We want a robot that vacuums and mops a flat in one pass, for people with pets, low sofas and about 150 dollars to spend. We're a brand without a factory, so a contract manufacturer will build it: 100,000 a year, assembled by hand, at no more than 55 dollars ex works. Returns go to our own service bench, which has screwdrivers and spare modules and not much else.

It has to get under furniture with 85 mm of clearance and turn on the spot between chair legs 360 mm apart, brushes included. Keep it to 2.6 kg, because people carry it upstairs. It should drive at 0.25 m/s or more, cross 12 mm door sills, stop at stairs and feel furniture before it shoves it. The box will say 2,000 Pa fan suction, 14.4 V, 28 W, and three hours' running on the lowest setting, so those are fixed. I want 200 ml of room for dust and an hour of mopping on one fill. A full tank mustn't drip while it's being carried, whichever way up. Long hair is the top complaint in this class, so give it as little as possible to wind round. The battery needs IEC 62133 papers.

It must use the dock we already sell. That gives 19 V and 0.6 A through two upward contacts, 79.4 mm apart, 43 mm behind the robot's front edge and 9.6 mm above the floor, with plus on the robot's right. It also sends a 38 kHz infrared beacon.

**Design reasoning**

## What the flat asks of the drive

At the 2.6 kg limit the robot weighs 25.5 N. Short carpet at an assumed rolling resistance of 0.15 takes 3.8 N. A wet cloth under a full tank (3.2 N, friction 0.6) takes 1.9 N. That is 5.7 N, or 0.09 N m at each of two 65 mm wheels. I rate each wheel at 0.12 N m, with 0.4 N m for short peaks.

The dock sets the contact height, so the belly runs 10 mm over the floor. The body is round, 300 mm across and 74 mm high, so it can turn where it stands.

## Choices that height, hair and price settle

| Question | Chosen | Rejected, and why |
|---|---|---|
| Pick-up | Plain 70.6 x 13.8 mm slot, rubber lip, two side brushes | A driven roller adds a fifth geared motor and two end bearings that collect hair |
| Finding the way | Wheel encoders, gyroscope, infrared | A laser turret adds about 20 mm: 94 mm against 85, and it costs more |
| Water | Separate tank under a rear step | Sharing the 260 ml bin leaves 80 ml for dust beside 180 ml of water |
| Wheel motor | Across the robot, on the arm's pivot | In line with the wheel, its inner end is at 87.6 - 14.4 - 30.8 = 42 mm from the middle; the bin's shaft reaches 61 mm |

The bin sits between the wheels, with the battery ahead of it and the blower behind.

## Wheels that keep their grip

Each wheel hangs on a trailing arm that is also its gearbox. Four spur stages (13:31, 13:31, 13:41, 12:36) give 53.8:1, so 4,500 rpm becomes 84 rpm and 0.28 m/s. Rated power is 0.12 x 8.7 = 1.05 W at the wheel, or 1.6 W at the motor with 0.9 a stage. The motor is rated at 3 W.

The shaft runs in two sintered bushes. With the whole robot on one wheel (23 N), the inner one carries 35 N over 4 x 8 mm, about 1.1 MPa.

The arm swings 28° and drops the wheel 23.5 mm. Forward drive lifts a trailing arm off its upper stop, so the spring must not be too strong. It pulls 8.6 N on a 30 mm lever, 259 N mm; rated torque adds about 118. A tyre carrying 8 N gives 8 x 49.9 = 399 N mm against these 377. The 22 left must also carry the weight of arm and wheel, so it isn't shown that the arm stays on its stop; the tyre's load must be weighed and the spring matched to it. At peak torque the arm does not stay there. A friction of (399 - 259) / (8 x 32) = 0.55 is enough to lift it off, and it can then swing to full drop.

At a sill the coned caster cup touches first and lifts the nose before the charging plinths arrive.

## Side brushes

Four 13:31 stages turn 5,500 rpm into 170 rpm. The rated 0.03 N m is 0.5 W, against a 1.5 W motor. The pinion and the 31/13 cluster gear are the wheel drive's own. One robot therefore holds four identical pinions and ten identical clusters, which saves tools.

## Air and dust

Air goes up a standpipe into the bin, through sponge, foam and a pleated filter, into the blower, and out through a silencer room and a foam block. The 50 mm fan wheel at 22,000 rpm has a tip speed of 58 m/s. The blower is bought, rated 2,000 Pa and 15 W. Ramped ribs press the bin back against the blower's foam gasket as it drops in.

## Water that stays in the tank

A wick would keep dripping on a parked robot. Instead a small air pump pressurises the tank, so no water passes through the body. At 0.5 l/min, a 60 ms pulse pushes in 0.5 ml; one every 10 s gives 3 ml a minute. The water leaves through four slit valves that open at 30 mbar. The tallest column over a valve, with the tank on edge, is about 224 mm, or 22 mbar. The tank floats on its prongs, so its own weight presses the cloth and the robot's weight stays on the wheels.

## Edges, furniture and dock

Three infrared sensors look at the floor. The front one is 29 mm ahead of the caster's axis, which leaves 0.1 s to react. Six boards look through the bumper's window, and a seventh reads the beacon. The bumper moves 3 mm and swings two sprung levers, whose flags pass light gates.

## Pieces, materials and processes

At 100,000 a year moulds pay for themselves; a 45 s shot takes 1,250 press hours a year.

| Pieces | Material | Process, and what it asks |
|---|---|---|
| Chassis, upper shell, bumper, tank | ABS | Injection moulding; drafted walls, 3 mm on chassis and upper shell, 2.8 on the bumper, 2 on the tank. Chassis without slides, upper shell with one for the vents |
| Lid, panel, bin, windows | PC | Injection moulding; the bin is clear, to show its filling |
| Gear arms, hoods, brush cases | PC-ABS | Injection moulding; they carry steady spring and bearing loads |
| Gears, brush posts, levers | Acetal | Injection moulding; the gears' gates lie in dimples or near the bore |
| Motor pinions | Brass | Turned and hobbed; they keep their press fit |
| Caster stem, pivot pins; wheel shafts | C10C steel; stainless 304 | Cold headed, knurled where pressed; the caster stem is tapped M3 |
| Tyres, inlet lip | TPE | Injection moulded, tyres over their hubs |
| Side brush hubs | TPU | Moulded round nylon tufts |
| Tank prongs | PA6-GF30 | Injection moulding |
| Charging pads | Brass, nickel plated | Stamped, tabs folded over |
| Gaskets, filter foams | Foam | Die cut |

## Bought parts and leads

The pack is four 18650 cells in series, 14.4 V and 2.6 Ah, bought complete with its protection board so that its maker supplies the IEC papers. Motors, blower, pump, switches, bushes and gear pins are also bought.

The main board lies over the battery, with sockets along its edges. No lead goes to the top shell, so it lifts away freely. The wheel's lead joins the arm about 8 mm from its pivot and moves only 4 mm over the full swing.

## Assembly and service

Wheel modules, brush drives and caster are built first. The caster's stem hangs in the chassis by a washer and an M3 screw with a nylon patch; the others are screwed into the chassis. Cliff boards go in before them; the sensor rail, duct, blower, pump and main board follow. Eight screws close the shell; then come bumper, belly covers, battery and inlet. All 81 tapping screws take a cross-head driver.

The owner lifts out the bin and filter and pulls off brushes and tank by hand. The battery is behind two screws. A wheel module comes out from inside, so the service bench must open the housing; I accept that for a closed belly.

## Check

| Target | Verdict |
|---|---|
| 85 mm clearance | Met: 74 mm |
| 360 mm between legs | Met: the body turns within 308 mm, and the soft bristle tips, 52 mm from the brush's axis, within 2 x (126 + 52) = 356 mm. Tips at 74 mm would sweep about 400 mm and bend against the legs. The bristles slope at 17°, as at 12° such short ones would end 1.5 mm above the floor. Driving along a wall leaves at least 151 - (87.5 + 52) = 11.5 mm unswept, and the tips pass 6 mm short of the inlet lip; pick-up, above all along walls, to be tested |
| 2.6 kg | Missed with a full tank: estimated 2.3 kg bare and about 2.5 kg with brushes and dry tank, to be weighed. At 2.5 + 0.2 = 2.7 kg full, chassis and upper shell must lose at least 0.1 kg by thinner walls, and more if the scales or the added parts ask for it; how thin is to be worked out |
| 0.25 m/s | Met at rated motor speed: 0.28 m/s |
| 12 mm sills | Nose geometry clears. The brush hubs (5.6 mm), inlet frame (7 mm) and belly (10 mm) can rest on the sill. Whether the wheels then still pull the robot over, above all with the tank on, is to be worked out and tested |
| Stairs | Missed in reverse: nothing looks down at the rear, so reversing must stay short. Stopping forward is to be tested. Two more floor sensors must go inboard of the wheels, beside the bin, as only 4.5 mm of belly lies between wheel wells and tank; their exact place is to be worked out |
| Feeling furniture | 3 mm of travel; trip force to be tested |
| 2,000 Pa | Met as fan rating; the slot gets less, after the filters |
| 14.4 V, 28 W | Ratings add up to 28 W with nothing to spare (fan 15, wheels 6, brushes 3, electronics 3, pump 1 W); to be tested |
| Three hours | 37.4 Wh at about 12 W is 3.1 h; thin, to be tested. If it falls short, the lowest fan setting must draw less |
| 200 ml dust | Met as room: about 260 ml. Only some 115 ml lies below the standpipe's mouth, so a fuller bin may drop dust back. A rubber flap must shut that mouth when the fan stops, at some cost in suction; to be tried with 200 ml of dust and hair |
| One hour's mopping | About 205 ml, less some 16 ml that stays below the drip valves' 1.2 mm rims, is 63 min at 3 ml/min; to be tested with the vent and its new pulses |
| No drips when carried | Met at rest for a freshly filled tank: 22 against 30 mbar. Missed after mopping: some pump pressure remains, so it can drip on edge until the plug is opened; shaking to be tested. An air vent that holds back water must bleed the pressure off before anyone lifts the robot; the pump's pulses, longer as the tank empties, are then to be worked out anew |
| Hair | No brush roller; the side brushes, the wheel axles and the caster can still collect some, and how much is to be tested with long hair |
| Screwdriver service | Met for wheel modules, brush drives, caster, blower, pump and boards. A caster stem with a fixed head, pressed into the cup, could not be undone; so a screw and washer hold it, under the main board, and a nylon patch keeps the screw from working loose |
| IEC 62133 | A condition of buying the pack |
| Existing dock | Met for the pads: 2 x 39.7 = 79.4 mm apart, 10 - 0.38 = 9.6 mm high, 151 - 108 = 43 mm behind the front edge, plus on the right. The charger may give the pack 0.58 A; what the dock's 0.6 A then leaves for the electronics is to be worked out. Homing on the beacon to be tested |
| 55 dollars | Not costed. Served by the plain slot, no turret, shared gears and bought modules |

Two weak spots remain. A plain slot lifts less from carpet than a roller; the buyer must be asked what carpet pick-up is enough. And at full torque on a floor that grips, the robot can rear up; the drop switches ease the torque only near full drop. A lower torque limit or a weaker spring must prevent it, and is to be worked out before release.

The model that follows has no rear sensors, bin flap, tank vent or thinner shells yet. Next come:

1. The rear sensors, tried at a stair edge; release waits for them.
2. New drawings of tank, bin, main board and both shells before moulds are ordered; release waits for these too.
3. Trials of bristles, bin flap and tank vent, and a price for it all, which can run alongside; moulds wait for all of these.

design.py (build123d, millimetres) builds the pieces and their assembly, and ends with product, the parts list, where each made piece names the folder of its shop programs. Its other words: bodies: what moves as one, the first standing still; joins: how the copies of a body hold; joints: a tree, each at 0 in the pose drawn; stops: copies that meet at the end of a range; couples: gears, screws, belts and cables; followers: pushed along until they touch; springs: their two ends; cables: drawn only; order: each copy with the way it comes from, and how far; show: about six seconds of the product at work; beside: lies by the product; yearly: how many are made in a year; spec: the ratings, loads, sizes and flows of such a product; drives: what moves each axis. Part 1 of 4:

FILE: design.py
"""T7S robot vacuum and mop: roller-free, two side brushes, top-loaded bin, slide-on water tank."""

from functools import cache
from math import acos, asin, atan2, cos, degrees, hypot, pi, radians, sin, sqrt, tan

from build123d import *


# Pieces are drawn as the robot runs: y forward, z up from the floor, +x the side marked L.

# ---------------------------------------------------------------- shop sizes
WALL, COVER_T, THIN, RIB = 3, 2.5, 1.6, 1.3  # shells, covers, small mouldings, ribs
DRAFT, LEAST_DRAFT = 1.0, 0.6
SEAM = 0.25  # gap round doors and covers
PILOT, CLEAR, BOSS, HEAD_ROOM = 1.75, 2.4, 5.2, 4.7  # for ST2.2 tapping screws
BIG_PILOT, BIG_CLEAR, BIG_BOSS = 2.3, 3.2, 5.8  # for ST2.9 tapping screws
LAND = 2.9  # of a press seat without draft, in each half of the mould
LEAD_IN = 0.3  # chamfer at the mouth of a seat

# ---------------------------------------------------------------- body
HEIGHT, R_BODY, R_NOSE, R_TOP = 74, 150, 135, 139.5
BELLY, LEDGE, STEP, RIM, DECK = 10, 19, 20, 25, 71.2  # levels
FLOOR, SEAT, CEILING = BELLY + WALL, STEP + WALL, DECK - WALL
R_FLAT, SLOPE = 125.5, 23.5  # the belly rises on a cone outside this radius
RAMP_Y, RAMP = 98, 15.5  # and on a ramp ahead of this line
GAP_Y, GAP_SLANT, GAP = -2.4, 36, 8.6  # slanted gap between the body and the bumper's ends
STEP_SIDE, STEP_MID, STEP_BLEND = -40.3, -57, 1.6  # wall of the tank step
TOWERS = [(59.5, 109.5), (76.5, 14.5), (137.7, -26.5), (80, -107)]
TOWER_BORE, TOWER_SEAT, TOWER_TOP = 8.6, 52.8, 55  # heights
LABEL, LABEL_Y, FILM = (66.4, 30.6), -10, 0.2
PAD, PAD_AT, PLINTH, PAD_SHEET = (16.5, 16), (39.7, 108), (23.3, 21.4), 0.38
PAD_FLANGE, PAD_TAB, PAD_FOLD, PAD_BEND = 2.6, 5, 2.5, 0.4
ROCKER_ANGLE, ROCKER_BODY = 95.3, (13.2, 8.6)
VENT, VENT_PITCH, VENT_Z = (24, 2.4), (28, 5.5), 46

# ---------------------------------------------------------------- battery, inlet, tank coupling
DOOR, DOOR_Y, DOOR_T, DOOR_LUG = (89, 45), 61.1, 2, 18
DOOR_SCREWS, DOOR_SEAT = [(39, 48.2), (39, 74)], 12.1
DOOR_TABS, DOOR_TAB = (51, 71.2), 8
BAY_X, BAY_Y, BAY_TOP, BAY_WALL = (-43, 33), (42, 81.6), 50.2, 2.8
CELL_D, PACK_L, PACK_X = 18.6, 70, -2.8  # four sleeved 18650 cells, two by two
PACK_PLUG, PACK_PLUG_AT = (4.4, 10, 21), (-37.4, 10, 6)  # its Micro-Fit 3.0 coupling lies beside it, behind the door
SLOT, SLOT_Y = (70.6, 13.8), 29.5
FRAME_X, FRAME_Y, FRAME_T = (39, 54), (9, 25.4, 38), 3
INLET_SCREWS = [(-49.2, 30), (-29.4, 15.4), (0, 15.4), (29.4, 15.4), (49.2, 30)]
LIP_CORNER, LIP_ANGLE, LIP_T, LIP_EDGE = (33.7, 21.6), 44, 1.2, 2
LIP_FOOT, LIP_PEGS = 3, [(-14.7, 16), (14.7, 16)]
SPRUE_AT = (22, 14)  # the chassis' gate, under a pocket of the inlet frame
PRONG_X, PRONG_W, PRONG_END, PRONG_Z = 116.4, 4, -67, (12.5, 17.5)
PRONG_SCREW_Y, PRONG_ROOT, PRONG_KEY = -45, -51, 1.8  # the root is keyed into the chassis
BARB_TIP, BARB_Y = 111.4, -57.6
NOZZLE_AT, NOZZLE_BLOCK, SPOUT_Z, SPOUT_D, SPOUT_END = (-96.7, -43), (12.2, 4.4), 16, 3.6, -53.5
STEM_D, STEM_TOP, AIR_BORE = 4, 31, 1.6
CHANNEL_X, CHANNEL_DEPTH = -97.7, 2.2
CHANNEL = [(-47, 5.2), (-70, 5.2), (-125, 19)]  # y, and the radius of the groove there

# ---------------------------------------------------------------- sensors
CLIFF_R, CLIFF_ANGLES, CLIFF_LEDGE, CLIFF_WINDOW = 137, (0, 74.2, -74.2), (27, 8.2), (24.6, 6.2)
CLIFF_EYE, CLIFF_WELL, CLIFF_TOP, WINDOW_T, CLIFF_RIM = 6.6, (7.6, 4.6), 27, 1.2, (0.8, 0.3)
CLIFF_BOARD, SMALL_BOARD_T = (26, 7.6), 1.2
EYE_R, EYE_ANGLES, EYE_Z = 137.2, (-53, -33.5, -14, 14, 33.5, 53), 55  # obstacle boards, with the beacon board between the middle two
EYE_BOARD, BEACON_BOARD, EYE_SCREW, LENS_Y, EMITTER_X, RECEIVER_X, BEACON_X = (34, 10), (22, 10), (0, -2.2), -2.2, 13.5, 6, 6.4
BLIND_X, BLIND_T, EYE_PEG_Y, EYE_PEG_HOLE = (EMITTER_X + RECEIVER_X) / 2, 2.2, 2.6, 1.8  # walls between the lenses
RAIL_R, RAIL_SPAN, RAIL_Z, RAIL_SCREWS = (132, 143.8), 60, (45, 47), [(-52.5, 118.5), (0, 128), (52.5, 118.5)]

# ---------------------------------------------------------------- caster
CASTER_Y, SOCKET_D, SOCKET_TOP, CUP_R, CUP_FACE = 108, 45.2, 32.4, 21.3, 5.6
CUP_CONE = [(8.6, CUP_FACE), (15, 10.4), (CUP_R - 0.2, 17)]  # radius and height; it rides up a 16 mm sill
TRAIL, CASTER_TURN, ROLLER_R, ROLLER_END_R, ROLLER_W = 6, 30, 12, 7.8, 20
ROLLER_CORE_R, ROLLER_KEY, ROLLER_KEY_FROM, AXLE_D, AXLE_L = 6.5, 5.5, 1.5, 2, 28
CASTER_STEM, CASTER_STEM_L, CASTER_THREAD, CASTER_BOSS_TOP = 5, 17, 5, 42  # the stem is tapped M3, so deep

# ---------------------------------------------------------------- wheel modules
WHEEL_R, TREAD_R, HUB_R, WHEEL_X, TYRE_W, HUB_FLANGE, LUGS = 32.5, 30.5, 28, 87.6, 18.3, 1.2, 20
WELL_X, WELL_Y = (85.3, 109, 123.2), (-35.8, -18.8)
COVER_X, COVER_Y = (56.7, 101.5, 123), (25.4, 36.2, 41.5, 66.8)
COVER_SCREWS = [(64.2, 32.7, 12.6), (71.6, 63.4, 15.4), (120.4, 59.9, 16.8)]  # x, y, seat of the head
ARM_X, ARM_R, ARM_NOSE_R, ARM_SEAM, ARM_W, ARM_BOSS = 107.6, 14.2, 9.8, 8, 14.4, 7
PIVOT_Y, PIVOT_Z, DROP, SWING = 47, 32, 27.5, 28  # the arm hangs at full drop
ARM_SCREWS = [(47, 15.4), (16.5, -11.4), (43, -13.7)]
SPIGOT, SPIGOT_PLAY, DUST_SKIRT = (4.4, 1), 0.1, (0.75, 0.8)  # hollow dowels round the screws, and the lid's lap over the seam
SLEEVE_L, SLEEVE_BORE, BUSH_L, PIVOT_PIN, PIVOT_PIN_L = 27, 24.6, 8, 3, 10
HORN_R, HORN_W, HORN_T, HOOK_W = 31, 9, 3, 2.8  # the arm's lever for the spring
HOOD_X, HOOD_Y = (82.5, 85.6, WELL_X[1], 122.7), (-37.2, -19, 28, 61.9)  # inside; beside the tyre it is as wide as the well
HOOD_EARS, HOOD_FLANGE, ANCHOR_Y = [(79.5, -30), (128.6, 1), (111, 69.8)], 2, -6
SWITCH, SWITCH_X, SWITCH_HOLES = (12.8, 6.5, 5.8), 117.4, (6.5, 5)  # D2F pattern: the holes' pitch, and how far they lie behind the face
PLUNGER_OUT, PLUNGER_TRAVEL = 0.1, 0.9  # at full drop 5.1 from the holes, and free at 6; a D2F trips between 5.2 and 5.8

# ---------------------------------------------------------------- gears and motors
FINE, COARSE, SHIFT, BACKLASH = 0.5, 0.6, 0.3, 0.12  # modules; pinions are shifted out and wheels in
Z_PINION, Z_WHEEL, Z_THIRD, Z_LAST, Z_OUTPUT = 13, 31, 41, 12, 36
FACE, TIER, GEAR_PLAY, PIN_PLAY, PIN_GRIP = 3.2, 3.6, 0.12, 0.1, 0.02  # gears run on pins that are pressed into one seat, slip into the other and are shut in between
DIMPLE, DIMPLE_R = (2.8, 0.6), 4.6  # keeps the gate's scar below a gear's face
GEAR_PIN, THIRD_PIN, LONG_PIN = (2, 12), (2.5, 14), (2, 18)
STAGE = FINE * (Z_PINION + Z_WHEEL) / 2
GEAR_AT = [STAGE, 2 * STAGE, 2 * STAGE + FINE * (Z_PINION + Z_THIRD) / 2]
ARM_L = GEAR_AT[2] + COARSE * (Z_LAST + Z_OUTPUT) / 2
FIRST_TIER = THIN + 0.2
SHAFT_D, JOURNAL_D, SHAFT_L, JOURNAL_L, SHAFT_FROM = 4, 3, 32, 5, -18
HUB_END, SHAFT_COLLAR = (3.5, 6.6), (5.6, 1)  # the hub's end is stepped down, so that its knurl (3.7) passes the bush; the collar stops the gear
OUTER_BOSS = 7  # round the axle's outer bush; the third gear's teeth pass it
MOTOR_SHAFT, MOTOR_KNURL, MOTOR_HOLES, MOTOR_PILOT = 2, 2.01, 17, 6.4
PINION_W, PINION_LEAD = 3.4, 0.2
WHEEL_MOTOR, BRUSH_MOTOR = (24.4, 30.8), (32, 19.5)  # 370 and 500 can sizes

# ---------------------------------------------------------------- side brushes
BRUSH_AT, DISH, DISH_DEPTH, RECESS_R, BULGE_R = (87.5, 88.3), (24, 34, 44), 4, 16, 18
POST_SQUARE, POST_BASE_D, POST_Z, POST_TURN = 5.6, 8.6, (12.4, 18.8, 22.1), 40
POST_SLOT, POST_SLOTS_Z = (3.6, 1.6, 0.6), (14.3, 17)  # two slots in each of its plain flats
STUB, STUB_END, STUB_JOURNAL = 3.6, 18.8, 6.5
BOX_TURN, BOX_TOP, BOX_R, BOX_NECK = 192, 41.3, (10.6, 13.4), 1.7  # the neck lengthens the output's journal
BOX_EARS, BOX_SCREW_Y = [(103, 74.5), (70.5, 103.5)], 12.2
BOX_FLOOR = SEAT + THIN
EAR_REACH, EAR_W = 3.2, 2.4
HUB_D, HUB_Z, TUFT_R, TUFT_D = 26, (5.6, 13, 18.7), (9, 18, 53), 3
TUFT_Z, TUFT_TILT = 12.6, 17  # the floor bends the bristles' tips up by 4

# ---------------------------------------------------------------- bumper
R_BUMPER, R_FASCIA, R_LIP, R_STRIP, BUMPER_WALL, TRAVEL = 151, 150, 143, 139.7, 2.8, 3
STRIP_Z, BAND_Z, CROWN = (18.8, 20.6, 22), (33, 35), 73.5
WINDOW_Z, WINDOW_X, WINDOW_SPAN = (37, 59), 139, 70.4
STRIP_SCREW_R, STRIP_ANGLES, STRIP_SEAT, BUMPER_BOSS_TOP = 146.8, (11.3, 50, 83.3), 23.2, 31
SCALLOP_R, NOTCH_W, NOTCH_R, NOTCH_BLEND = 22.3, 34.6, 146, 3
SPACER, SPACER_X = (16, 20, 8), 144
TAB_X, TAB_W, GUIDE_AT, GUIDE, GUIDE_PLAY = 60, 16, (117, 82), 4, 0.6
SIDE_TAB, CHEEK, CHEEK_PLAY = (106.5, 121.8, 74, 86.5), 1.4, 0.4  # a cheek of the strip runs along each side tab
LEVER_AT, LEVER_Z, LEVER_POST, NOSE_X, NOSE_R = (24.5, 124.5), (25.4, 29.4), 4.6, 45, 2
TAIL_L, TAIL_W, TAIL_ANGLE = 9, 3, 151  # the lever's tail lands on the caster's socket 4 degrees past its rest
PUSH_X, PUSH_Y, PUSH_D, PUSH_WIRE = 33.5, (105, 122.5), 5, 0.4  # return springs
GATE_AT, GATE_Z, GATE_EAR = (45.2, 112), 21.4, 6.6

# ---------------------------------------------------------------- top
LID_Y, LID_UNDER, RING_Y, RING_R, RING_DEPTH, FINGER_R = 59, HEIGHT - COVER_T, 67, (42, 53), 0.4, 10
FINGER_CUP, FINGER_CUP_Y, FINGER_CUP_Z = (30, 15), -131.5, 63.2  # in the deck; it runs 4.5 under the lid
KEY_R, KEY_ANGLE, KEY_HALF = (45, 52), 15.5, 14.6
KEY_STEM, KEY_PLAY, KEY_TRAVEL, KEY_FLANGE, KEY_POCKET = 3.4, 0.4, 0.3, 1.2, 1.8
LIGHT_AT, LIGHT_HOLE = (19.7, 111.3), 4  # a status light shines through the deck into each button
HINGE_X, HINGE_Y, HINGE_Z, HINGE_W, NECK_R, STUB_D, STUB_L, LID_OPEN = 94, 67, 68.8, 28, (9.9, 14.3), 4, 4, 95
HINGE_FOOT, FOOT_Z, TOE_R, STOP_Z, SPOKE_ANGLE = (34, 57), 67.6, 17.2, 64, 300
PANEL_SCREWS, PANEL_SEAT = [(-118, 63), (-67, 70), (0, 131), (67, 70), (118, 63)], 65
LID_RESTS, MAGNET, KEEPER = [(-45, -123), (45, -123)], (8, 2), (9, 4.3, 0.8)  # the keeper is an ISO 7089 M4 washer

# ---------------------------------------------------------------- bin, blower, pump, main board
BIN_X, BIN_Y, BIN_Z, BIN_WALL, BIN_KNEE, STANDPIPE_TOP = 54, (-50, 38.5), (FLOOR, 25, 67.4), 2.5, 10.5, 42
KNEE_RIB_X, KNEE_RAMP, GUIDE_RIB_X = 43, (2.5, 7), 39  # ramped ribs that press the bin back against the blower's gasket
CATCH_Y, CATCH_Z, CATCH_W, CATCH_X, BARB_GRIP = -14, 55, 14, 55.6, 0.8  # the clips stand where the seal's force centres
CLIP_X, CLIP_T, CLIP_TAB, COVER_UNDER, COVER_LIP_Z, RIM_BEVEL = 55.9, 1.3, (60.6, 46), 68.8, 63, 1.3
SEAL_T, GASKET_T, PORT_GASKET_T = 2, 3, 4  # foam seals of the cover, of chimney and filter, and of the blower's port; each is squeezed by about 30%
FILTER_Y, FILTER_TOP, FILTER_STEP, PLEAT_DEPTH, PLEAT_PITCH, FOAM_T = -43, 66.6, 2.1, 10, 2.5, 3
FILTER_T, SHAFT_X, SHAFT_WALL = THIN + PLEAT_DEPTH + 2 * FOAM_T, 57.8, WALL
PORT, PORT_Z, PORT_Y, DUCT_TOP, DUCT_EARS = (40, 14), 32, -52.4, 40.6, [(26.5, -80), (-26.5, -80)]
FAN_Y, FAN_Z, FAN_DEPTH, FAN_WALL, FAN_WHEEL, FAN_MOTOR = -89, DUCT_TOP + THIN, 16, 1.3, 50, (28, 8)  # 2200 Pa from a tip speed of 58 m/s
SCROLL_R, SCROLL_STEP, FAN_MOUTH, FAN_NECK, BOOT, BLOWER_PAD = 28, 2.4, 22, (30, 3.4), 1.6, (20, 3)
PARTITION, SILENCER_X, SILENCER_Y, MUFFLER_Y, MUFFLER_T = 2.6, 45, -120.4, -129.5, 10  # a walled room leads the blower's air through foam to the vents
WITHIN_R, BULKHEAD, BULKHEAD_TOP, FLOOR_RIB_TOP = 146, (73.5, -50), 59.8, 50  # walls round the wheels, and ribs that stiffen the tank step
PUMP_TURN, PUMP_Z, PUMP_HEAD, PUMP_EAR, HOSE_BEND = -45, 42, (26, 42), 12.5, 10
BOARD_X, BOARD_Y, BOARD_Z, BOARD_T, BOARD_CORNER = 46, (42.5, 124.5), 55.5, 1.6, 6
BOARD_SCREWS = [(-20, 48), (20, 48), (-15, 97), (15, 97)]
SOCKET_X, SOCKET_FRONT, SOCKET_PITCH = 41.5, 120.3, 8.5  # sockets stand in rows along the board's sides and front
SOCKETS = {"pump": (-SOCKET_X, 47), "fan": (-30, 46), "switch": (SOCKET_X, 46), "battery": (-36, 57), "pads": (SOCKET_PITCH, SOCKET_FRONT), "beacon": (0, SOCKET_FRONT), "front cliff": (-SOCKET_PITCH, SOCKET_FRONT),
           **{f"{hand} {name}": (side * SOCKET_X, y) for hand, side in (("left", 1), ("right", -1)) for name, y in (("drop", 67), ("wheel", 75.5), ("brush", 86), ("cliff", 97), ("gate", 105))},
           **{f"{hand} eye {k}": (side * SOCKET_PITCH * (k + 1), SOCKET_FRONT) for hand, side in (("left", 1), ("right", -1)) for k in (1, 2, 3)}}
CLIFF_SOCKET, EYE_SOCKET, BEACON_SOCKET, PLUG_H = 9.4, (0, 2.2), (6.4, 2.7), 5.4
TACT_H = (3.5, 5)

# ---------------------------------------------------------------- water tank
TANK_R, TANK_Z, TANK_WALL, CLOTH_T = 148.5, (3, 17.3, 19.3), 2, 3
TANK_FLOAT = 0.4  # it sinks so far on its prongs, and rises 0.7: its own weight presses the whole cloth down, and the robot's stays on the wheels
LEAF_X, LEAF_Y, LEAF_GAP = (109.2, 111), (-73, -52.5), 1.6  # the catch that each prong's barb bends aside by 1.2
LEAF_NOSE, LEAF_HOLD = 1.5, 55  # its nose, and the angle of the face that holds
DRIPS, DRIP_D, FILL_AT, FILL_D = [(x, -92) for x in (-81, -27, 27, 81)], 5, (55, -112), 14
GROMMET_L, AIR_VALVE_AT = 13.4, 8.2
CLOTH_Y, SKID = -75, (106, 7, 1.4)  # the cloth's leading edge, and the ramped lip ahead of it: half length, width, height over the floor
TAPES, TAPE, FRONT_TAPE = [(-50, -118), (50, -118)], (40, 16, 0.8), (232, 10)

# ---------------------------------------------------------------- worked out
RUNNING = radians(SWING - DROP)
AXLE_Y, AXLE_Z = PIVOT_Y - ARM_L * cos(RUNNING), PIVOT_Z + ARM_L * sin(RUNNING)
ROOF = PIVOT_Z + ARM_SCREWS[2][0] * sin(RUNNING) - ARM_SCREWS[2][1] * cos(RUNNING) + ARM_BOSS / 2  # the arm's upper stop
HOOD_TOP = ROOF + THIN
LEAN = radians(SWING / 2)  # of the horn at either end of the swing
HORN_X = ARM_X + ARM_SEAM - HORN_T / 2
PULL_Z, PULL_D, PULL_WIRE = PIVOT_Z + HORN_R * cos(LEAN), 7, 0.8
HORN_SHOULDER = HOOD_TOP + 3.5  # presses the drop switch
ARM_PINS = [(GEAR_AT[0], 0, GEAR_PIN), (GEAR_AT[1], 1.4, GEAR_PIN), (GEAR_AT[2], -0.6, THIRD_PIN)]  # place, lower end, size
BOX_PINS = [(0, BOX_FLOOR + 1.4), (STAGE, BOX_TOP + THIN - LONG_PIN[1] - 0.1)]  # place, lower end
KEY_AT = (sum(KEY_R) / 2 * sin(radians(KEY_ANGLE)), RING_Y + sum(KEY_R) / 2 * cos(radians(KEY_ANGLE)))
BOARD_TOP = BOARD_Z + BOARD_T
LEVER_MID = sum(LEVER_Z) / 2
R_INSIDE = R_BUMPER - 2
NOSE_Y = sqrt((R_INSIDE - NOSE_R) ** 2 - NOSE_X**2)


def horn_back(z):
    """Where the back of the horn stands at height z, at full drop."""
    return PIVOT_Y - (z - PIVOT_Z) * tan(LEAN) - HORN_W / 2 / cos(LEAN)


HOOK_Y = PIVOT_Y - HORN_R * sin(LEAN)
LOOP_R, LOOP_INSIDE = (PULL_D - PULL_WIRE) / 2, PULL_D / 2 - PULL_WIRE  # radii of the spring's eyes
PULL_L = HOOK_Y + HOOK_W / 2 - sqrt(LOOP_INSIDE**2 - HORN_T**2 / 4) + LOOP_R + 0.02 - ANCHOR_Y
SWITCH_FACE = horn_back(HORN_SHOULDER) - PLUNGER_OUT


# ================================================================ sketch and feature helpers
def both(*points):
    """The points, and their mirror images on the right side."""
    return [(side * x, *rest) for x, *rest in points for side in (1, -1)]


def bearing(angle, radius):
    """A place on the rim, angle degrees from the nose toward the left, with its y pointing outward."""
    return Rot(0, 0, -angle) * Pos(0, radius)


def outline(*corners):
    """A polygon through (x, y) corners; a third number rounds that corner."""
    with BuildSketch() as sketch:
        Polygon(*[c[:2] for c in corners], align=None)
        for x, y, radius in [c for c in corners if len(c) == 3]:
            fillet(sketch.vertices().sort_by_distance((x, y, 0))[0], radius)
    return sketch.sketch


def slab(x0, x1, y0, y1, radius=0):
    with BuildSketch() as sketch, Locations(((x0 + x1) / 2, (y0 + y1) / 2)):
        if radius:
            RectangleRounded(abs(x1 - x0), abs(y1 - y0), radius)
        else:
            Rectangle(abs(x1 - x0), abs(y1 - y0))
    return sketch.sketch


def patch(size, at=(0, 0), radius=0, grow=0):
    """A rectangle by its size and its middle."""
    half_x, half_y = size[0] / 2 + grow, size[1] / 2 + grow
    return slab(at[0] - half_x, at[0] + half_x, at[1] - half_y, at[1] + half_y, radius and radius + grow)


def discs(diameter, *points):
    with BuildSketch() as sketch, Locations(*[p[:2] for p in points] or [(0, 0)]):
        Circle(diameter / 2)
    return sketch.sketch


def link(a, b, width):
    """A bar with round ends from a to b."""
    with BuildSketch() as sketch, Locations(((a[0] + b[0]) / 2, (a[1] + b[1]) / 2)):
        SlotCenterToCenter(hypot(b[0] - a[0], b[1] - a[1]), width, rotation=degrees(atan2(b[1] - a[1], b[0] - a[0])))
    return sketch.sketch


def pear(near, length, far):
    """Two radii, at the origin and length along x, joined by their tangents."""
    back = (far - near) / length
    up = sqrt(1 - back**2)
    a, b = (-near * back, near * up), (length - far * back, far * up)
    with BuildSketch() as sketch:
        with BuildLine():
            ThreePointArc(a, (-near, 0), (a[0], -a[1]))
            ThreePointArc(b, (length + far, 0), (b[0], -b[1]))
            Line(a, b)
            Line((a[0], -a[1]), (b[0], -b[1]))
        make_face()
    return sketch.sketch


def sector(inner, outer, start, end):
    """Part of a ring, between two angles from +x."""
    with BuildSketch() as sketch:
        with BuildLine():
            a, b = CenterArc((0, 0), inner, start, end - start), CenterArc((0, 0), outer, start, end - start)
            Line(a @ 0, b @ 0)
            Line(a @ 1, b @ 1)
        make_face()
    return sketch.sketch


def grown(plan, by, kind=Kind.ARC):
    with BuildSketch() as sketch:
        add(plan)
        if by:
            offset(amount=by, kind=kind)
    return sketch.sketch


def paired(plan):
    """The plan on the left side, and its mirror image."""
    with BuildSketch() as sketch:
        add(plan)
        mirror(about=Plane.YZ)
    return sketch.sketch


def gathered(plans):
    with BuildSketch() as sketch:
        add(list(plans))
    return sketch.sketch


def rise(plan, start, end, lean=DRAFT, mode=Mode.ADD, on=Plane.XY):
    """Extrudes a plan from height start to height end; its sides lean in by the draft angle on the way."""
    base, way = on.offset(start), on.z_dir * (1 if end > start else -1)
    bodies = extrude(base * plan, abs(end - start), dir=way, mode=Mode.PRIVATE).solids()
    if lean:
        sides = [[f for f in body.faces() if abs(f.normal_at().dot(way)) < 0.01] for body in bodies]
        bodies = [body.draft(faces, Plane(base.origin, z_dir=way), lean) for body, faces in zip(bodies, sides)]
    add(list(bodies), mode=mode)


def sink(plan, start, end, lean=DRAFT, on=Plane.XY):
    """A pocket or hole, cut from height start to height end."""
    rise(plan, start, end, lean, Mode.SUBTRACT, on)


def lead_in(diameter, mouth, way, *points):
    """Chamfers the mouths of holes that run up (way 1) or down from height mouth."""
    sink(discs(diameter + 2 * LEAD_IN, *points), mouth, mouth + way * (LEAD_IN + 0.1), 45)


def spin(*corners, mode=Mode.ADD):
    """Revolves a (radius, z) profile about z."""
    revolve(Plane.XZ * outline(*corners), Axis.Z, mode=mode)


def other_hand(piece, about=Plane.YZ):
    with BuildPart() as part:
        mirror(piece, about)
    return part.part


@cache
def teeth(module, count, shift):
    """A 20 degree involute spur gear with a tooth on +x."""
    pitch = module * count / 2
    base, tip, root = pitch * cos(radians(20)), pitch + module * (1 + shift), pitch - module * (1.25 - shift)
    foot = max(base, root)

    def half(radius):
        angle = acos(base / max(radius, base))
        at_pitch = (pi / 2 + 2 * shift * tan(radians(20)) - BACKLASH / 2 / module) / count
        return at_pitch + tan(radians(20)) - radians(20) - tan(angle) + angle

    def at(radius, angle):
        return radius * cos(angle), radius * sin(angle)

    with BuildLine() as tooth:
        for side in (-1, 1):
            ThreePointArc(*[at(r, side * half(r)) for r in (foot, 0.55 * foot + 0.45 * tip, tip)])
            if root < foot:
                Line(at(root, side * half(foot)), at(foot, side * half(foot)))
        Line(at(tip, -half(tip)), at(tip, half(tip)))
        Line(at(root, half(foot)), at(root, 2 * pi / count - half(foot)))
    with BuildSketch() as sketch:
        make_face([edge.rotate(Axis.Z, 360 * k / count) for k in range(count) for edge in tooth.edges()])
    return sketch.sketch


FORWARD = Plane((0, 0, 0), x_dir=(-1, 0, 0), z_dir=(0, 1, 0))  # sketches in (-x, z), heights along y
SIDEWAYS = Plane.YZ  # sketches in (y, z), heights along x


# ================================================================ chassis
def behind_gap(shift=0):
    """All that lies behind the bumper gaps' slanted line, moved forward by shift."""
    def edge(x):
        return x, GAP_Y + shift + (R_BODY - abs(x)) * tan(radians(GAP_SLANT))

    return outline(edge(-175), edge(-115), edge(115), edge(175), (175, -175), (-175, -175))


def ahead_of_gap(shift=0):
    return slab(-170, 170, -30, 170) - behind_gap(shift)


def at_cliffs(plan):
    return gathered(bearing(angle, CLIFF_R) * plan for angle in CLIFF_ANGLES)


def step_plan():
    left = [(74, STEP_MID, 13), (77.5, STEP_SIDE, 4.5), (127, STEP_SIDE, 20), (162, -64), (162, -162)]
    return outline(*left, *[(-x, *rest) for x, *rest in reversed(left)])


def well_plan():
    return outline((WELL_X[0], WELL_Y[0], 2), (WELL_X[1], WELL_Y[0], 2), (WELL_X[1], WELL_Y[1]), (WELL_X[2], WELL_Y[1], 2),
                   (WELL_X[2], COVER_Y[2] + 2), (WELL_X[0], COVER_Y[2] + 2))


def cover_plan(gap=0):
    """The wheel cover, or with a gap, its opening."""
    x0, x1, x2 = COVER_X[0] - gap, COVER_X[1] + gap, COVER_X[2] + gap
    y0, y1, y2, y3 = *(y - gap for y in COVER_Y[:3]), COVER_Y[3] + gap
    return outline((x0, y0, 10), (WELL_X[0] + gap, y0), (WELL_X[0] + gap, y1), (x1, y1), (x1, y2), (x2, y2), (x2, 55), (x2 + 2, 57), (x2 + 2, y3), (x0, y3, 10))


def door_plan(gap=0):
    lug = patch((DOOR_LUG, 8), (0, DOOR_Y + DOOR[1] / 2), grow=gap)
    return patch(DOOR, (0, DOOR_Y), 3, gap) + lug


def slot_plan(grow=0):
    x, y0, y1 = SLOT[0] / 2 + grow, SLOT_Y - SLOT[1] / 2 - grow, SLOT_Y + SLOT[1] / 2 + grow
    return outline((-x, y0, 1 + grow), (x, y0, 1 + grow), (x, y1, 3 + grow), (-x, y1, 3 + grow))


def battery_bay(grow=0):
    return slab(BAY_X[0] - grow, BAY_X[1] + grow, BAY_Y[0] - grow, BAY_Y[1] + grow, 2 + grow)


def pad_slots():
    return gathered(patch((PAD[0] + 0.4, 1.2), (PAD_AT[0], PAD_AT[1] + end * (PAD[1] / 2 - 0.4))) for end in (1, -1))


def pump_screws():
    place = Pos(*NOZZLE_AT) * Rot(0, 0, PUMP_TURN)
    return [tuple((place * Pos(sum(PUMP_HEAD) / 2, side * PUMP_EAR)).position)[:2] for side in (1, -1)]


def mouth_notch():
    """Where the blower's mouth passes the silencer's wall."""
    outer = SCROLL_R + 3.5 * SCROLL_STEP
    return slab(outer - FAN_MOUTH - 0.2, outer + 0.2, SILENCER_Y - 3, SILENCER_Y + 3)


def rocker_cradle():
    half = ROCKER_BODY[0] / 2 + 0.2
    return bearing(ROCKER_ANGLE, R_BODY) * (slab(-half - THIN, half + THIN, -12.4, -7.2) - slab(-half, half, -10.7, 0) - slab(-4, 4, -13, 0))


def prong_key(gap=0):
    return slab(PRONG_X - PRONG_W / 2 - gap, PRONG_X + PRONG_W / 2 + gap, STEP_SIDE - 1 + gap, PRONG_ROOT - gap)


@cache
def belly(lift=0):
    """All above the belly's skin: flat, coned at the edge, dished round the brushes."""
    level, reach = BELLY + lift, 29
    with BuildPart() as part:
        spin((0, level), (R_FLAT, level), (R_FLAT + reach, level + reach * tan(radians(SLOPE))), (R_FLAT + reach, RIM + 2), (0, RIM + 2))
        with BuildPart(mode=Mode.PRIVATE) as dish:
            spin((0, level + DISH_DEPTH), (DISH[0], level + DISH_DEPTH, 18), (DISH[1], level + 0.5, 22), (DISH[2], level - 0.5), (DISH[2], 0), (0, 0))
        with Locations(*both(BRUSH_AT)):
            add(dish.part, mode=Mode.SUBTRACT)
    return part.part


def stepped_belly(inset):
    """The belly with the tank's step, whose outer edge is rounded."""
    with BuildPart() as part:
        add(belly(inset))
        sink(grown(step_plan(), inset), BELLY - 1, RIM + 3)
        if not inset:
            fillet([edge for edge in part.edges(Select.NEW) if edge.bounding_box().max.Z < RIM], STEP_BLEND)
        add(belly(inset).split(Plane.XY.offset(STEP + inset)))
    return part.part


@cache
def hull(inset=0):
    """The chassis as one solid; with an inset, the room inside it."""
    plan = (discs(2 * (R_BODY - inset)) & behind_gap(-inset / cos(radians(GAP_SLANT)))) + discs(2 * (R_NOSE - inset)) + discs(2 * (BULGE_R - 0.6 * inset), *both(BRUSH_AT))
    ramp_end = RAMP_Y + (LEDGE - BELLY) / tan(radians(RAMP))
    with BuildPart() as part:
        add(stepped_belly(inset))
        rise(plan, RIM + (1 if inset else 0), BELLY - 1, mode=Mode.INTERSECT)
        sink(outline((RAMP_Y - 5, BELLY + inset - 5 * tan(radians(RAMP))), (ramp_end, LEDGE + inset), (160, LEDGE + inset), (160, 0), (RAMP_Y - 5, 0)), -130, 130, 0, SIDEWAYS)
        rise(paired(patch(PLINTH, PAD_AT, 4, -0.6 * inset)), BELLY + inset, LEDGE + 2, -2)
        for ends in zip(CHANNEL, CHANNEL[1:]):
            rings = [FORWARD.offset(y + (inset if y == CHANNEL[0][0] else 0)) * discs(2 * (r + inset), (-CHANNEL_X, STEP + CHANNEL_DEPTH - r)) for y, r in ends]
            loft(rings, ruled=True, mode=Mode.SUBTRACT)
        if inset:
            sink(at_cliffs(patch(CLIFF_LEDGE, grow=0.44 * inset)), BELLY - 1, RIM + 2, LEAST_DRAFT)
        else:
            sink(at_cliffs(patch((CLIFF_LEDGE[0], CLIFF_LEDGE[1] + 4), (0, 2.4))), LEDGE, BELLY - 1, -DRAFT)
            rise(at_cliffs(patch(CLIFF_LEDGE, radius=1.5)), RIM, LEDGE)
            rise(at_cliffs(patch(CLIFF_WINDOW, radius=1, grow=CLIFF_RIM[0])), LEDGE, LEDGE - CLIFF_RIM[1], 0)
    return part.part


def wall_plan(thickness, *points):
    """A wall along points that share x or y with their neighbours."""
    half = thickness / 2
    return gathered(slab(min(a[0], b[0]) - half, max(a[0], b[0]) + half, min(a[1], b[1]) - half, max(a[1], b[1]) + half) for a, b in zip(points, points[1:]))


@cache
def chassis_walls():
    """Silencer, wheel bulkheads and floor ribs of the rear half."""
    (inboard, behind), within, lip = BULKHEAD, discs(2 * WITHIN_R), MUFFLER_Y + PARTITION / 2 + 0.5
    silencer = paired(wall_plan(PARTITION, (0, SILENCER_Y), (SILENCER_X, SILENCER_Y), (SILENCER_X, -150)) + wall_plan(PARTITION, (SILENCER_X, lip), (SILENCER_X - 3, lip)))
    ribs = [wall_plan(THIN, *ends) for ends in (((40, -107), (140, -107)), ((SILENCER_X, SILENCER_Y), (140, SILENCER_Y)), ((90, -80), (140, -80)), ((62, -107), (62, -150)), ((108, behind), (108, -150)))]
    shaft, lobe, jog, foam = SHAFT_X + 0.8, CLIP_TAB[0] + 2, (CATCH_Y - CATCH_W / 2 - 2.4, CATCH_Y + CATCH_W / 2 + 2.4), MUFFLER_Y - MUFFLER_T
    with BuildPart() as part:
        rise(silencer & within, CEILING - 0.2, STEP, -LEAST_DRAFT)
        sink(mouth_notch(), FAN_Z - 0.3, CEILING, -LEAST_DRAFT)
        rise(paired(wall_plan(PARTITION, (inboard, 4), (inboard, behind), (150, behind)) & within), BULKHEAD_TOP, BELLY, -LEAST_DRAFT)
        sink(slab(NOZZLE_AT[0], NOZZLE_AT[0] + 14, behind - 3, behind + 3), PUMP_Z - 8, BULKHEAD_TOP + 1, -1)  # the hose's way
        sink(slab(inboard - 3, inboard + 3, behind + 5, behind + 16), PUMP_Z - 3, BULKHEAD_TOP + 1, -1)  # and that of the rocker's lead
        rise(paired(wall_plan(PARTITION, (shaft, STEP_MID + 1.5), (shaft, jog[0]), (lobe, jog[0]), (lobe, jog[1]), (shaft, jog[1]), (shaft, SLOT_Y - 8))), RIM - 0.3, BELLY, -LEAST_DRAFT)  # under the bin's shaft
        rise(paired(gathered(ribs) & within), FLOOR_RIB_TOP, STEP, -LEAST_DRAFT)
        rise(paired(patch((THIN, 4), (VENT_PITCH[0] / 2, foam - 2))), FINGER_CUP_Z - 5, STEP, -LEAST_DRAFT)  # two fins between the vents back the exhaust foam
    return part.part


@cache
def chassis_furniture():
    """What stands on the chassis floor: towers, bays, collars, bosses and cradles."""
    lever_posts, gate_posts = both(LEVER_AT), both((GATE_AT[0], GATE_AT[1] - GATE_EAR))
    with BuildPart() as part:
        rise(discs(TOWER_BORE + 4.4, *both(*TOWERS)), BELLY, TOWER_TOP + 1.5)
        rise(battery_bay(BAY_WALL), BELLY, BAY_TOP + BAY_WALL, LEAST_DRAFT)
        rise(patch(DOOR, (0, DOOR_Y), 3, 2), BELLY, BELLY + DOOR_T + 2, 0)
        rise(discs(10.6, *DOOR_SCREWS), BELLY, DOOR_SEAT + 3.3)
        rise(slot_plan(1.8), BELLY, SEAT)
        rise(discs(SOCKET_D + 4.4, (0, CASTER_Y)), BELLY, SOCKET_TOP + 2.4)
        rise(discs(9, (0, CASTER_Y)), SOCKET_TOP + 1, CASTER_BOSS_TOP)
        rise(paired(grown(well_plan(), 1.8) & slab(0, 140, -50, COVER_Y[0] - 1)), BELLY, SEAT, LEAST_DRAFT)
        rise(paired(slab(WELL_X[2] - 1, WELL_X[2] + 1.8, 20, 30)), BELLY, SEAT, LEAST_DRAFT)
        rise(discs(BOSS, *both(*HOOD_EARS, *BOX_EARS), *DOOR_SCREWS), SEAT, BELLY, -DRAFT)
        rise(discs(BOSS, *INLET_SCREWS), BELLY + 7, BELLY, -DRAFT)
        rise(discs(BOSS, *BOARD_SCREWS[:2]), BOARD_Z, BAY_TOP + 1, -DRAFT)
        rise(discs(BOSS, *BOARD_SCREWS[2:]), BOARD_Z, SOCKET_TOP + 1, -LEAST_DRAFT)
        rise(discs(6.6, *lever_posts), LEVER_Z[0] - 0.1, BELLY, -DRAFT)
        rise(discs(LEVER_POST, *lever_posts), LEVER_Z[0] - 1, LEVER_Z[1] + 2.3, LEAST_DRAFT)
        rise(discs(BOSS, *gate_posts) + paired(slab(GATE_AT[0] - 0.7, GATE_AT[0] + 0.7, GATE_AT[1] - GATE_EAR, GATE_AT[1] + 1)), GATE_Z, BELLY, -LEAST_DRAFT)
        rise(paired(slab(PUSH_X - 4, PUSH_X + 4, PUSH_Y[0] - THIN, PUSH_Y[0] + 5) - slab(PUSH_X - 2.7, PUSH_X + 2.7, PUSH_Y[0], PUSH_Y[0] + 6)), LEVER_MID + 3, BELLY, -LEAST_DRAFT)
        rise(paired(slab(PUSH_X - 3, PUSH_X + 3, PUSH_Y[0] + 3.6, PUSH_Y[0] + 4.8)), LEVER_MID - PUSH_D / 2, BELLY, -LEAST_DRAFT)
        rise(discs(BOSS, *DUCT_EARS), PORT_Z - 2, STEP, -DRAFT)
        rise(discs(BOSS, *RAIL_SCREWS[::2]), RAIL_Z[0], BELLY, -LEAST_DRAFT)
        rise(gathered(link((x, y), (1.015 * x, 1.015 * y), BOSS - 0.4) for x, y in RAIL_SCREWS[::2]), RIM - 0.3, BELLY, -LEAST_DRAFT)  # ties them to the nose's wall
        rise(discs(BOSS, RAIL_SCREWS[1]), RAIL_Z[0], SOCKET_TOP + 1, -DRAFT)
        rise(rocker_cradle(), RIM + 7, STEP - 2, -LEAST_DRAFT)
        rise(bearing(ROCKER_ANGLE, R_BODY) * slab(-8, 8, -9.6, -8), RIM + 0.1, STEP - 2, -LEAST_DRAFT)
        knee = BIN_KNEE + 0.1
        ramp = outline((knee - 0.05, BELLY), (knee + 0.05, FLOOR + 3), (knee + KNEE_RAMP[0], FLOOR + 3 + KNEE_RAMP[1]), (knee + 8, FLOOR + 3 + KNEE_RAMP[1]), (knee + 8.3, BELLY))
        for side in (1, -1):  # their ramps wedge the bin against the blower's gasket
            rise(ramp, side * KNEE_RIB_X, side * (KNEE_RIB_X + THIN), 0, on=SIDEWAYS)
        rise(discs(BOSS, *pump_screws()), PUMP_Z - 8, STEP, -DRAFT)
        add(chassis_walls())
        with BuildPart(mode=Mode.INTERSECT):
            add(hull(WALL / 2))
            rise(discs(2 * R_BODY), RIM + 0.5, HEIGHT, 0)
    return part.part


def bumper_tabs():
    """At the end of the bumper's travel the strip's wall lands flat on the ends of all four."""
    tabs = slab(TAB_X - TAB_W / 2, TAB_X + TAB_W / 2, 110, 145) + slab(*SIDE_TAB)
    return paired((tabs & discs(2 * (R_INSIDE - 0.1), (0, -TRAVEL))) - discs(2 * (R_NOSE - 1)))


def hood_clearance():
    """Where the rim is lowered for the wheel hoods and the brush gearboxes."""
    return paired(slab(96, HOOD_X[3] + THIN + 0.2, 44, HOOD_EARS[2][1] + 3.8) + discs(7.4, *BOX_EARS) + discs(2 * RECESS_R + 0.6, BRUSH_AT))


def pack_lead_way():
    return slab(BAY_X[0] - 3, BAY_X[0] + 6, DOOR_Y + 4.5, DOOR_Y + 17)


def door_tab_plan(start, end):
    return gathered(slab(start, end, y - DOOR_TAB / 2 - 0.4, y + DOOR_TAB / 2 + 0.4) for y in DOOR_TABS)


def pack_stop():
    """The rib that the battery pack's end lies against."""
    return slab(BAY_X[0] - 1, PACK_X - PACK_L / 2 - 0.6, sum(BAY_Y) / 2 - RIB / 2, sum(BAY_Y) / 2 + RIB / 2)


@cache
def chassis_pockets():
    """All that is open to the underside."""
    towers = both(*TOWERS)
    with BuildPart() as part:
        # screw towers, wheel wells, brush recesses and caster socket
        rise(discs(TOWER_BORE, *towers), BELLY - 1, TOWER_SEAT)
        rise(discs(BIG_CLEAR, *towers), TOWER_SEAT - 1, TOWER_TOP, 0)
        rise(paired(well_plan()), BELLY - 1, SEAT + 1, LEAST_DRAFT)
        rise(paired(cover_plan(SEAM)), BELLY - 1, SEAT + 1, 0)
        rise(discs(2 * RECESS_R + 0.6, *both(BRUSH_AT)), BELLY - 1, SEAT + 1, 0)
        rise(discs(SOCKET_D, (0, CASTER_Y)), BELLY - 1, SOCKET_TOP)
        rise(discs(CASTER_STEM + 0.2, (0, CASTER_Y)), SOCKET_TOP - 1, CASTER_BOSS_TOP, 0)
        # battery bay, with the door's rebate
        rise(door_plan(SEAM), BELLY - 1, BELLY + DOOR_T, 0)
        rise(battery_bay() - pack_stop(), BELLY, BAY_TOP, LEAST_DRAFT)
        rise(battery_bay(), BELLY, STEP, LEAST_DRAFT)
        rise(discs(7.6, *DOOR_SCREWS), BELLY, DOOR_SEAT + 1.5, 0)
        rise(door_tab_plan(-DOOR[0] / 2 - SEAM, BAY_X[0] + 1), BELLY, FLOOR + 3.5, 0)
        # suction slot with its rim, and the label's recess
        rise(slot_plan(), BELLY - 1, SEAT, LEAST_DRAFT)
        rise(slot_plan(1.5) & slab(-50, 50, LIP_CORNER[1] + 3, 50), BELLY - 1, BELLY + 0.7, 0)
        rise(patch(LABEL, (0, LABEL_Y), 4, SEAM), BELLY - 1, BELLY + FILM, 0)
        # floor sensors, charging pads, tank prongs and nozzle
        rise(at_cliffs(patch(CLIFF_WINDOW, radius=1, grow=0.1)), LEDGE - 1, LEDGE + WINDOW_T, 0)
        rise(paired(pad_slots()), BELLY - 1, FLOOR, 0)
        rise(discs(CLEAR, *both((PRONG_X, PRONG_SCREW_Y))) + discs(STEM_D + 0.1, NOZZLE_AT), STEP - 0.5, SEAT, 0)
        rise(paired(prong_key(0.1)), STEP - 0.5, STEP + PRONG_KEY, 0)
        rise(discs(PILOT, *DOOR_SCREWS, *INLET_SCREWS), BELLY - 1, SEAT, 0)
        rise(discs(2.6, *BOARD_SCREWS[2:]), SOCKET_TOP - 1, BAY_TOP - 0.5, LEAST_DRAFT)
    return part.part


@cache
def make_chassis():
    with BuildPart() as part:
        add(hull())
        add(hull(WALL), mode=Mode.SUBTRACT)
        with BuildPart():
            add(chassis_furniture())
            rise(bumper_tabs(), STRIP_Z[2] + 0.3, RIM, 0)
            rise(at_cliffs(patch((CLIFF_LEDGE[0] - 0.6, CLIFF_BOARD[1]), radius=1.5)), RIM - 1, CLIFF_TOP, 0)
        add(chassis_pockets(), mode=Mode.SUBTRACT)
        with BuildPart(mode=Mode.SUBTRACT):  # what is open to the inside
            rise(paired(patch((GUIDE + 2 * GUIDE_PLAY, GUIDE + TRAVEL + GUIDE_PLAY), (GUIDE_AT[0], GUIDE_AT[1] - (TRAVEL + GUIDE_PLAY) / 2))), STRIP_Z[2], RIM + 1, 0)
            rise(hood_clearance(), SEAT, RIM + 1, 0)
            rise(discs(BIG_BOSS + 0.3, *both(*TOWERS)), TOWER_TOP, TOWER_TOP + 2, -10)
            rise(door_tab_plan(-DOOR[0] / 2 - 4, -DOOR[0] / 2 - SEAM), FLOOR, BAY_TOP + 3, -LEAST_DRAFT)
            rise(pack_lead_way(), BAY_TOP - 7, BAY_TOP + 3, -3)
            rise(at_cliffs(paired(patch(CLIFF_WELL, (CLIFF_EYE, 0), 0.8))), CLIFF_TOP + 1, LEDGE)
            rise(at_cliffs(discs(PILOT)), CLIFF_TOP + 1, LEDGE + WINDOW_T - 0.5, 0)
            rise(discs(7, NOZZLE_AT), SEAT, SEAT + 3, -DRAFT)
            rise(discs(PILOT, *both(*HOOD_EARS, *BOX_EARS)), SEAT + 1, SEAT - 5.5, 0)
            rise(discs(PILOT, *BOARD_SCREWS), BOARD_Z + 1, BAY_TOP - 1, 0)
            rise(discs(PILOT, *both(LEVER_AT)), LEVER_Z[1] + 3, LEDGE + 3, 0)
            rise(discs(PILOT, *both((GATE_AT[0], GATE_AT[1] - GATE_EAR))), GATE_Z + 1, FLOOR + 0.5, 0)
            rise(discs(PILOT, *pump_screws()), PUMP_Z - 7, SEAT + 1, 0)
            rise(discs(PILOT, *DUCT_EARS), PORT_Z, SEAT + 1, 0)
            rise(discs(PILOT, *RAIL_SCREWS), RAIL_Z[1], RAIL_Z[0] - 6, 0)
    return part.part

@cache
def make_wheel_cover_left():
    cups, saddle_x = 6.6, HOOD_X[0] - THIN
    plan = (cover_plan() & discs(2 * R_NOSE)) + discs(cups - 0.2, COVER_SCREWS[2])
    with BuildPart() as part:
        add(belly())
        rise(plan, BELLY - 1, RIM, 0, Mode.INTERSECT)
        add(belly(COVER_T), mode=Mode.SUBTRACT)
        for x, y, seat in COVER_SCREWS:
            rise(discs(cups - 0.4, (x, y)), BELLY + 1, seat + 1.5, 0)
            sink(discs(HEAD_ROOM - 0.2, (x, y)), BELLY - 1, seat, 0)
        add(belly(), mode=Mode.INTERSECT)
        sink(discs(CLEAR, *COVER_SCREWS), BELLY, RIM, 0)
        # the saddle that closes the hood's bearing round the motor sleeve
        with BuildPart(mode=Mode.PRIVATE) as saddle:
            rise(slab(saddle_x, HOOD_X[0], PIVOT_Y - 12.5, PIVOT_Y + 12.5), PIVOT_Z - 7, BELLY, -LEAST_DRAFT)
            sink(discs(2 * ARM_R, (PIVOT_Y, PIVOT_Z)), saddle_x - 1, HOOD_X[0] + 1, 0, SIDEWAYS)
            add(belly(COVER_T / 2), mode=Mode.INTERSECT)
        add(saddle.part)
    return part.part


def make_wheel_cover_right():
    return other_hand(make_wheel_cover_left())


def make_battery_door():
    edge = -DOOR[0] / 2
    with BuildPart() as part:
        rise(door_plan() - discs(SOCKET_D, (0, CASTER_Y)), BELLY, BELLY + DOOR_T, 0)
        rise(discs(7.2, *DOOR_SCREWS), BELLY + 1, DOOR_SEAT + 1.5, 0)
        sink(discs(5, *DOOR_SCREWS), BELLY - 1, DOOR_SEAT, 0)
        sink(discs(CLEAR, *DOOR_SCREWS), BELLY, DOOR_SEAT + 2, 0)
        for y in DOOR_TABS:  # tabs that hook over the chassis floor
            hook = outline((edge + 2.6, BELLY + 1), (edge + 2.6, FLOOR + 1.7), (edge - 2.2, FLOOR + 1.7), (edge - 2.2, FLOOR + 0.3), (edge, FLOOR + 0.1), (edge, BELLY + 1))
            rise(hook, -y - DOOR_TAB / 2, -y + DOOR_TAB / 2, 0, on=Plane.XZ)
    return part.part


def behind_lip(by):
    """All that lies behind the inlet lip's V, moved back by so much."""
    x, y = LIP_CORNER[0] + by * tan(radians(LIP_ANGLE / 2)), LIP_CORNER[1] - by
    wing = (x + 40, y + 40 * tan(radians(LIP_ANGLE)))
    return outline((-x, y), (x, y), wing, (wing[0], 0), (-wing[0], 0), (-wing[0], wing[1]))


def frame_plan(front):
    left = [(FRAME_X[0], FRAME_Y[0], 1.5), (FRAME_X[1], FRAME_Y[1], 3), (FRAME_X[1], front)]
    return outline(*left, *[(-x, *rest) for x, *rest in reversed(left)])


def lip_ears(grow=0):
    return gathered(link((x, y), (x, LIP_CORNER[1] - 2), 6 + 2 * grow) for x, y in LIP_PEGS) & behind_lip(LIP_FOOT - 1)


def make_inlet_frame():
    with BuildPart() as part:
        rise(frame_plan(FRAME_Y[2]) & behind_lip(LIP_T + 0.05), BELLY, BELLY - FRAME_T, 3)
        sink(slab(-60, 60, 1, 45) - behind_lip(LIP_FOOT + 0.1) + lip_ears(0.15) + discs(6, SPRUE_AT) - discs(2, *LIP_PEGS), BELLY + 1, BELLY - 0.8, 0)  # rebate and pegs for the lip's foot
        sink(discs(HEAD_ROOM, *INLET_SCREWS), BELLY - FRAME_T - 1, BELLY - FRAME_T + 1, 0)
        sink(discs(CLEAR, *INLET_SCREWS), BELLY - FRAME_T, BELLY + 1, 0)
    return part.part


def make_inlet_lip():
    plan = frame_plan(FRAME_Y[2] + 2.5) & behind_lip(0)
    with BuildPart() as part:
        rise(plan - behind_lip(LIP_T), BELLY, LIP_EDGE)
        rise(plan - behind_lip(LIP_FOOT) + lip_ears() - discs(2, *LIP_PEGS), BELLY, BELLY - 0.95, 0)
    return part.part


def make_label():
    with BuildPart() as part:
        with BuildSketch():
            RectangleRounded(*LABEL, 4)
        extrude(amount=FILM)
    return part.part


def pad_body(folded):
    """The charging pad, face down on z = 0; the tabs of its two flanges stand straight, or are folded in over the chassis floor."""
    t, r, y = PAD_SHEET, PAD_BEND, PAD[1] / 2
    knee = t + WALL - r
    with BuildPart() as part:
        channel = slab(0, y - r - t, 0, t) + Pos(y - r - t, r + t) * sector(r, r + t, -90, 0) + slab(y - t, y, r + t, PAD_FLANGE)
        rise(paired(channel), -PAD[0] / 2, PAD[0] / 2, 0, on=SIDEWAYS)
        tab = slab(y - t, y, PAD_FLANGE, knee if folded else knee + pi / 2 * (r + t / 2) + PAD_FOLD)
        if folded:
            tab += Pos(y - r - t, knee) * sector(r, r + t, 0, 90) + slab(y - r - t - PAD_FOLD, y - r - t, knee + r, knee + r + t)
        rise(paired(tab), -PAD_TAB / 2, PAD_TAB / 2, 0, on=SIDEWAYS)
    return part.part


def make_charging_pad():
    return pad_body(folded=True)


def make_cliff_window():
    with BuildPart() as part:
        with BuildSketch():
            RectangleRounded(*CLIFF_WINDOW, 1)
        extrude(amount=WINDOW_T)
    return part.part


@cache
def make_prong_left():
    x0, x1, root = PRONG_X - PRONG_W / 2, PRONG_X + PRONG_W / 2, STEP_SIDE - 0.25
    plan = outline((x1, root), (x1, PRONG_END, 0.6), (x0 + 0.5, PRONG_END, 0.6), (x0 + 0.3, BARB_Y - 3.4), (BARB_TIP - 0.2, BARB_Y, 0.4), (x0, BARB_Y + 1.6), (x0, root))
    with BuildPart() as part:
        rise(plan, PRONG_Z[1], PRONG_Z[0])
        rise(prong_key(), PRONG_Z[1], STEP + PRONG_KEY, LEAST_DRAFT)
        sink(discs(PILOT + 0.05, (PRONG_X, PRONG_SCREW_Y)), SEAT, PRONG_Z[0] + 3.3, 0)
    return part.part


def make_prong_right():
    return other_hand(make_prong_left())


def nozzle_bore():
    return discs(AIR_BORE + 0.3)


def make_nozzle():
    """An elbow: air comes down the stem and leaves rearward by the spout."""
    spout = SPOUT_END - NOZZLE_AT[1]
    with BuildPart() as part:
        rise(patch(NOZZLE_BLOCK, radius=0.6), SPOUT_Z, STEP)
        rise(patch(NOZZLE_BLOCK, radius=0.6), SPOUT_Z, PRONG_Z[0])
        spin((0, STEP), (STEM_D / 2, STEP), (STEM_D / 2, SEAT - 0.1), (STEM_D / 2 - 0.1, STEM_TOP - 1), (STEM_D / 2 - 0.3, STEM_TOP), (0, STEM_TOP))
        rise(discs(SPOUT_D, (0, SPOUT_Z)), 0, spout, 0, on=FORWARD)
        sink(nozzle_bore(), STEM_TOP, SPOUT_Z - 1.2, LEAST_DRAFT)
        sink(discs(AIR_BORE - 0.2, (0, SPOUT_Z)), 0, spout - 1, 0, FORWARD)
    return part.part


def make_spacer():
    """A foam block that keeps the bumper out during shipping; its shoulder lies on the upper shell's edge."""
    x, y = SPACER[0] / 2, SPACER[1] / 2
    with BuildPart() as part:
        extrude(outline((x, y, 3), (-x, y, 3), (-x, 2), (4.8 - x, 2), (4.8 - x, -y, 1.5), (x, -y, 1.5)), SPACER[2])
    return part.part


# ================================================================ upper shell, lid and buttons
def skirt(inset=0):
    """The (radius, z) corners of the rear wall and rim, or of the room under them."""
    foot, top = RIM - (1 if inset else 0), CROWN - inset
    lean = (top - foot) * tan(radians(LEAST_DRAFT))
    return [(0, foot), (R_BODY - inset, foot), (R_BODY - inset - lean, top, 4 - inset), (R_TOP + 0.5 + inset, top), (R_TOP + 0.5 + inset, DECK - inset), (0, DECK - inset)]


def bin_shaft(grow=0):
    return slab(-SHAFT_X - grow, SHAFT_X + grow, BIN_Y[0] - 0.8 - grow, BIN_Y[1] + 0.8 + grow, 4 + grow)


def shaft_reliefs():
    """Openings in the bin's shaft, for the battery bay and the blower's duct."""
    with BuildPart() as part:
        rise(slab(-47, 47, BIN_Y[1] - 3, BIN_Y[1] + 5), RIM - 1, BAY_TOP + BAY_WALL + 1)
        rise(patch((PORT[0] + 2 * PORT_GASKET_T + 2, 8), (0, BIN_Y[0] - 1.5)), RIM - 1, PORT_Z + PORT[1] / 2 + PORT_GASKET_T + 0.6)
    return part.part


def clip_lobes(grow=0):
    """Room in the bin's shaft for the finger tabs of the cover's clips."""
    return paired(slab(SHAFT_X - 1, CLIP_TAB[0] + 1.2 + grow, CATCH_Y - CATCH_W / 2 - 1.5 - grow, CATCH_Y + CATCH_W / 2 + 1.5 + grow))


def finger_cup(grow=0):
    return patch(FINGER_CUP, (0, FINGER_CUP_Y), 5, grow)


def key_plan(grow=0):
    """One button, drawn straight ahead of the ring's centre."""
    return sector(KEY_R[0] - grow, KEY_R[1] + grow, 90 - KEY_HALF - min(grow, 0) * 1.2, 90 + KEY_HALF + min(grow, 0) * 1.2)


def both_keys(plan):
    return gathered(Pos(0, RING_Y) * Rot(0, 0, side * KEY_ANGLE) * plan for side in (1, -1))


def vent_plan():
    return gathered(patch(VENT, (VENT_PITCH[0] * i, VENT_Z + VENT_PITCH[1] * (j - 1.5)), 1) for i in (-1, 0, 1) for j in range(4))


def deck_ribs():
    ribs = [((x, BIN_Y[0] - 10), (x, -130)) for x in (92, 114)] + [((76, y), (140, y)) for y in (-62, -88)] + [((SHAFT_X + 1, y), (80, y)) for y in (-36, 2)]
    ribs += [((56, -98), (56, -140)), ((0, -110), (56, -110))]
    return gathered(wall_plan(THIN, *ends) for ends in ribs) & discs(2 * R_TOP)


def rocker_notch(grow=0):
    return bearing(ROCKER_ANGLE, R_BODY - 1) * patch((ROCKER_BODY[0] + 0.3, 8), grow=grow)


def at_hinges(start, end, wider=0.3):
    return paired(slab(HINGE_X - HINGE_W / 2 - wider, HINGE_X + HINGE_W / 2 + wider, start, end))


@cache
def upper_body(inset=0):
    """The upper shell as one solid, cut back where the bumper lies; with an inset, the room inside it."""
    cutback = ahead_of_gap(-inset / cos(radians(GAP_SLANT))) - discs(2 * (R_TOP - inset))
    with BuildPart() as part:
        spin(*skirt(inset))
        if inset:
            sink(cutback, HEIGHT, RIM - 2, LEAST_DRAFT)
        else:
            sink(cutback, DECK, RIM - 2, -LEAST_DRAFT)
            sink(cutback, DECK, HEIGHT, 0)
    return part.part
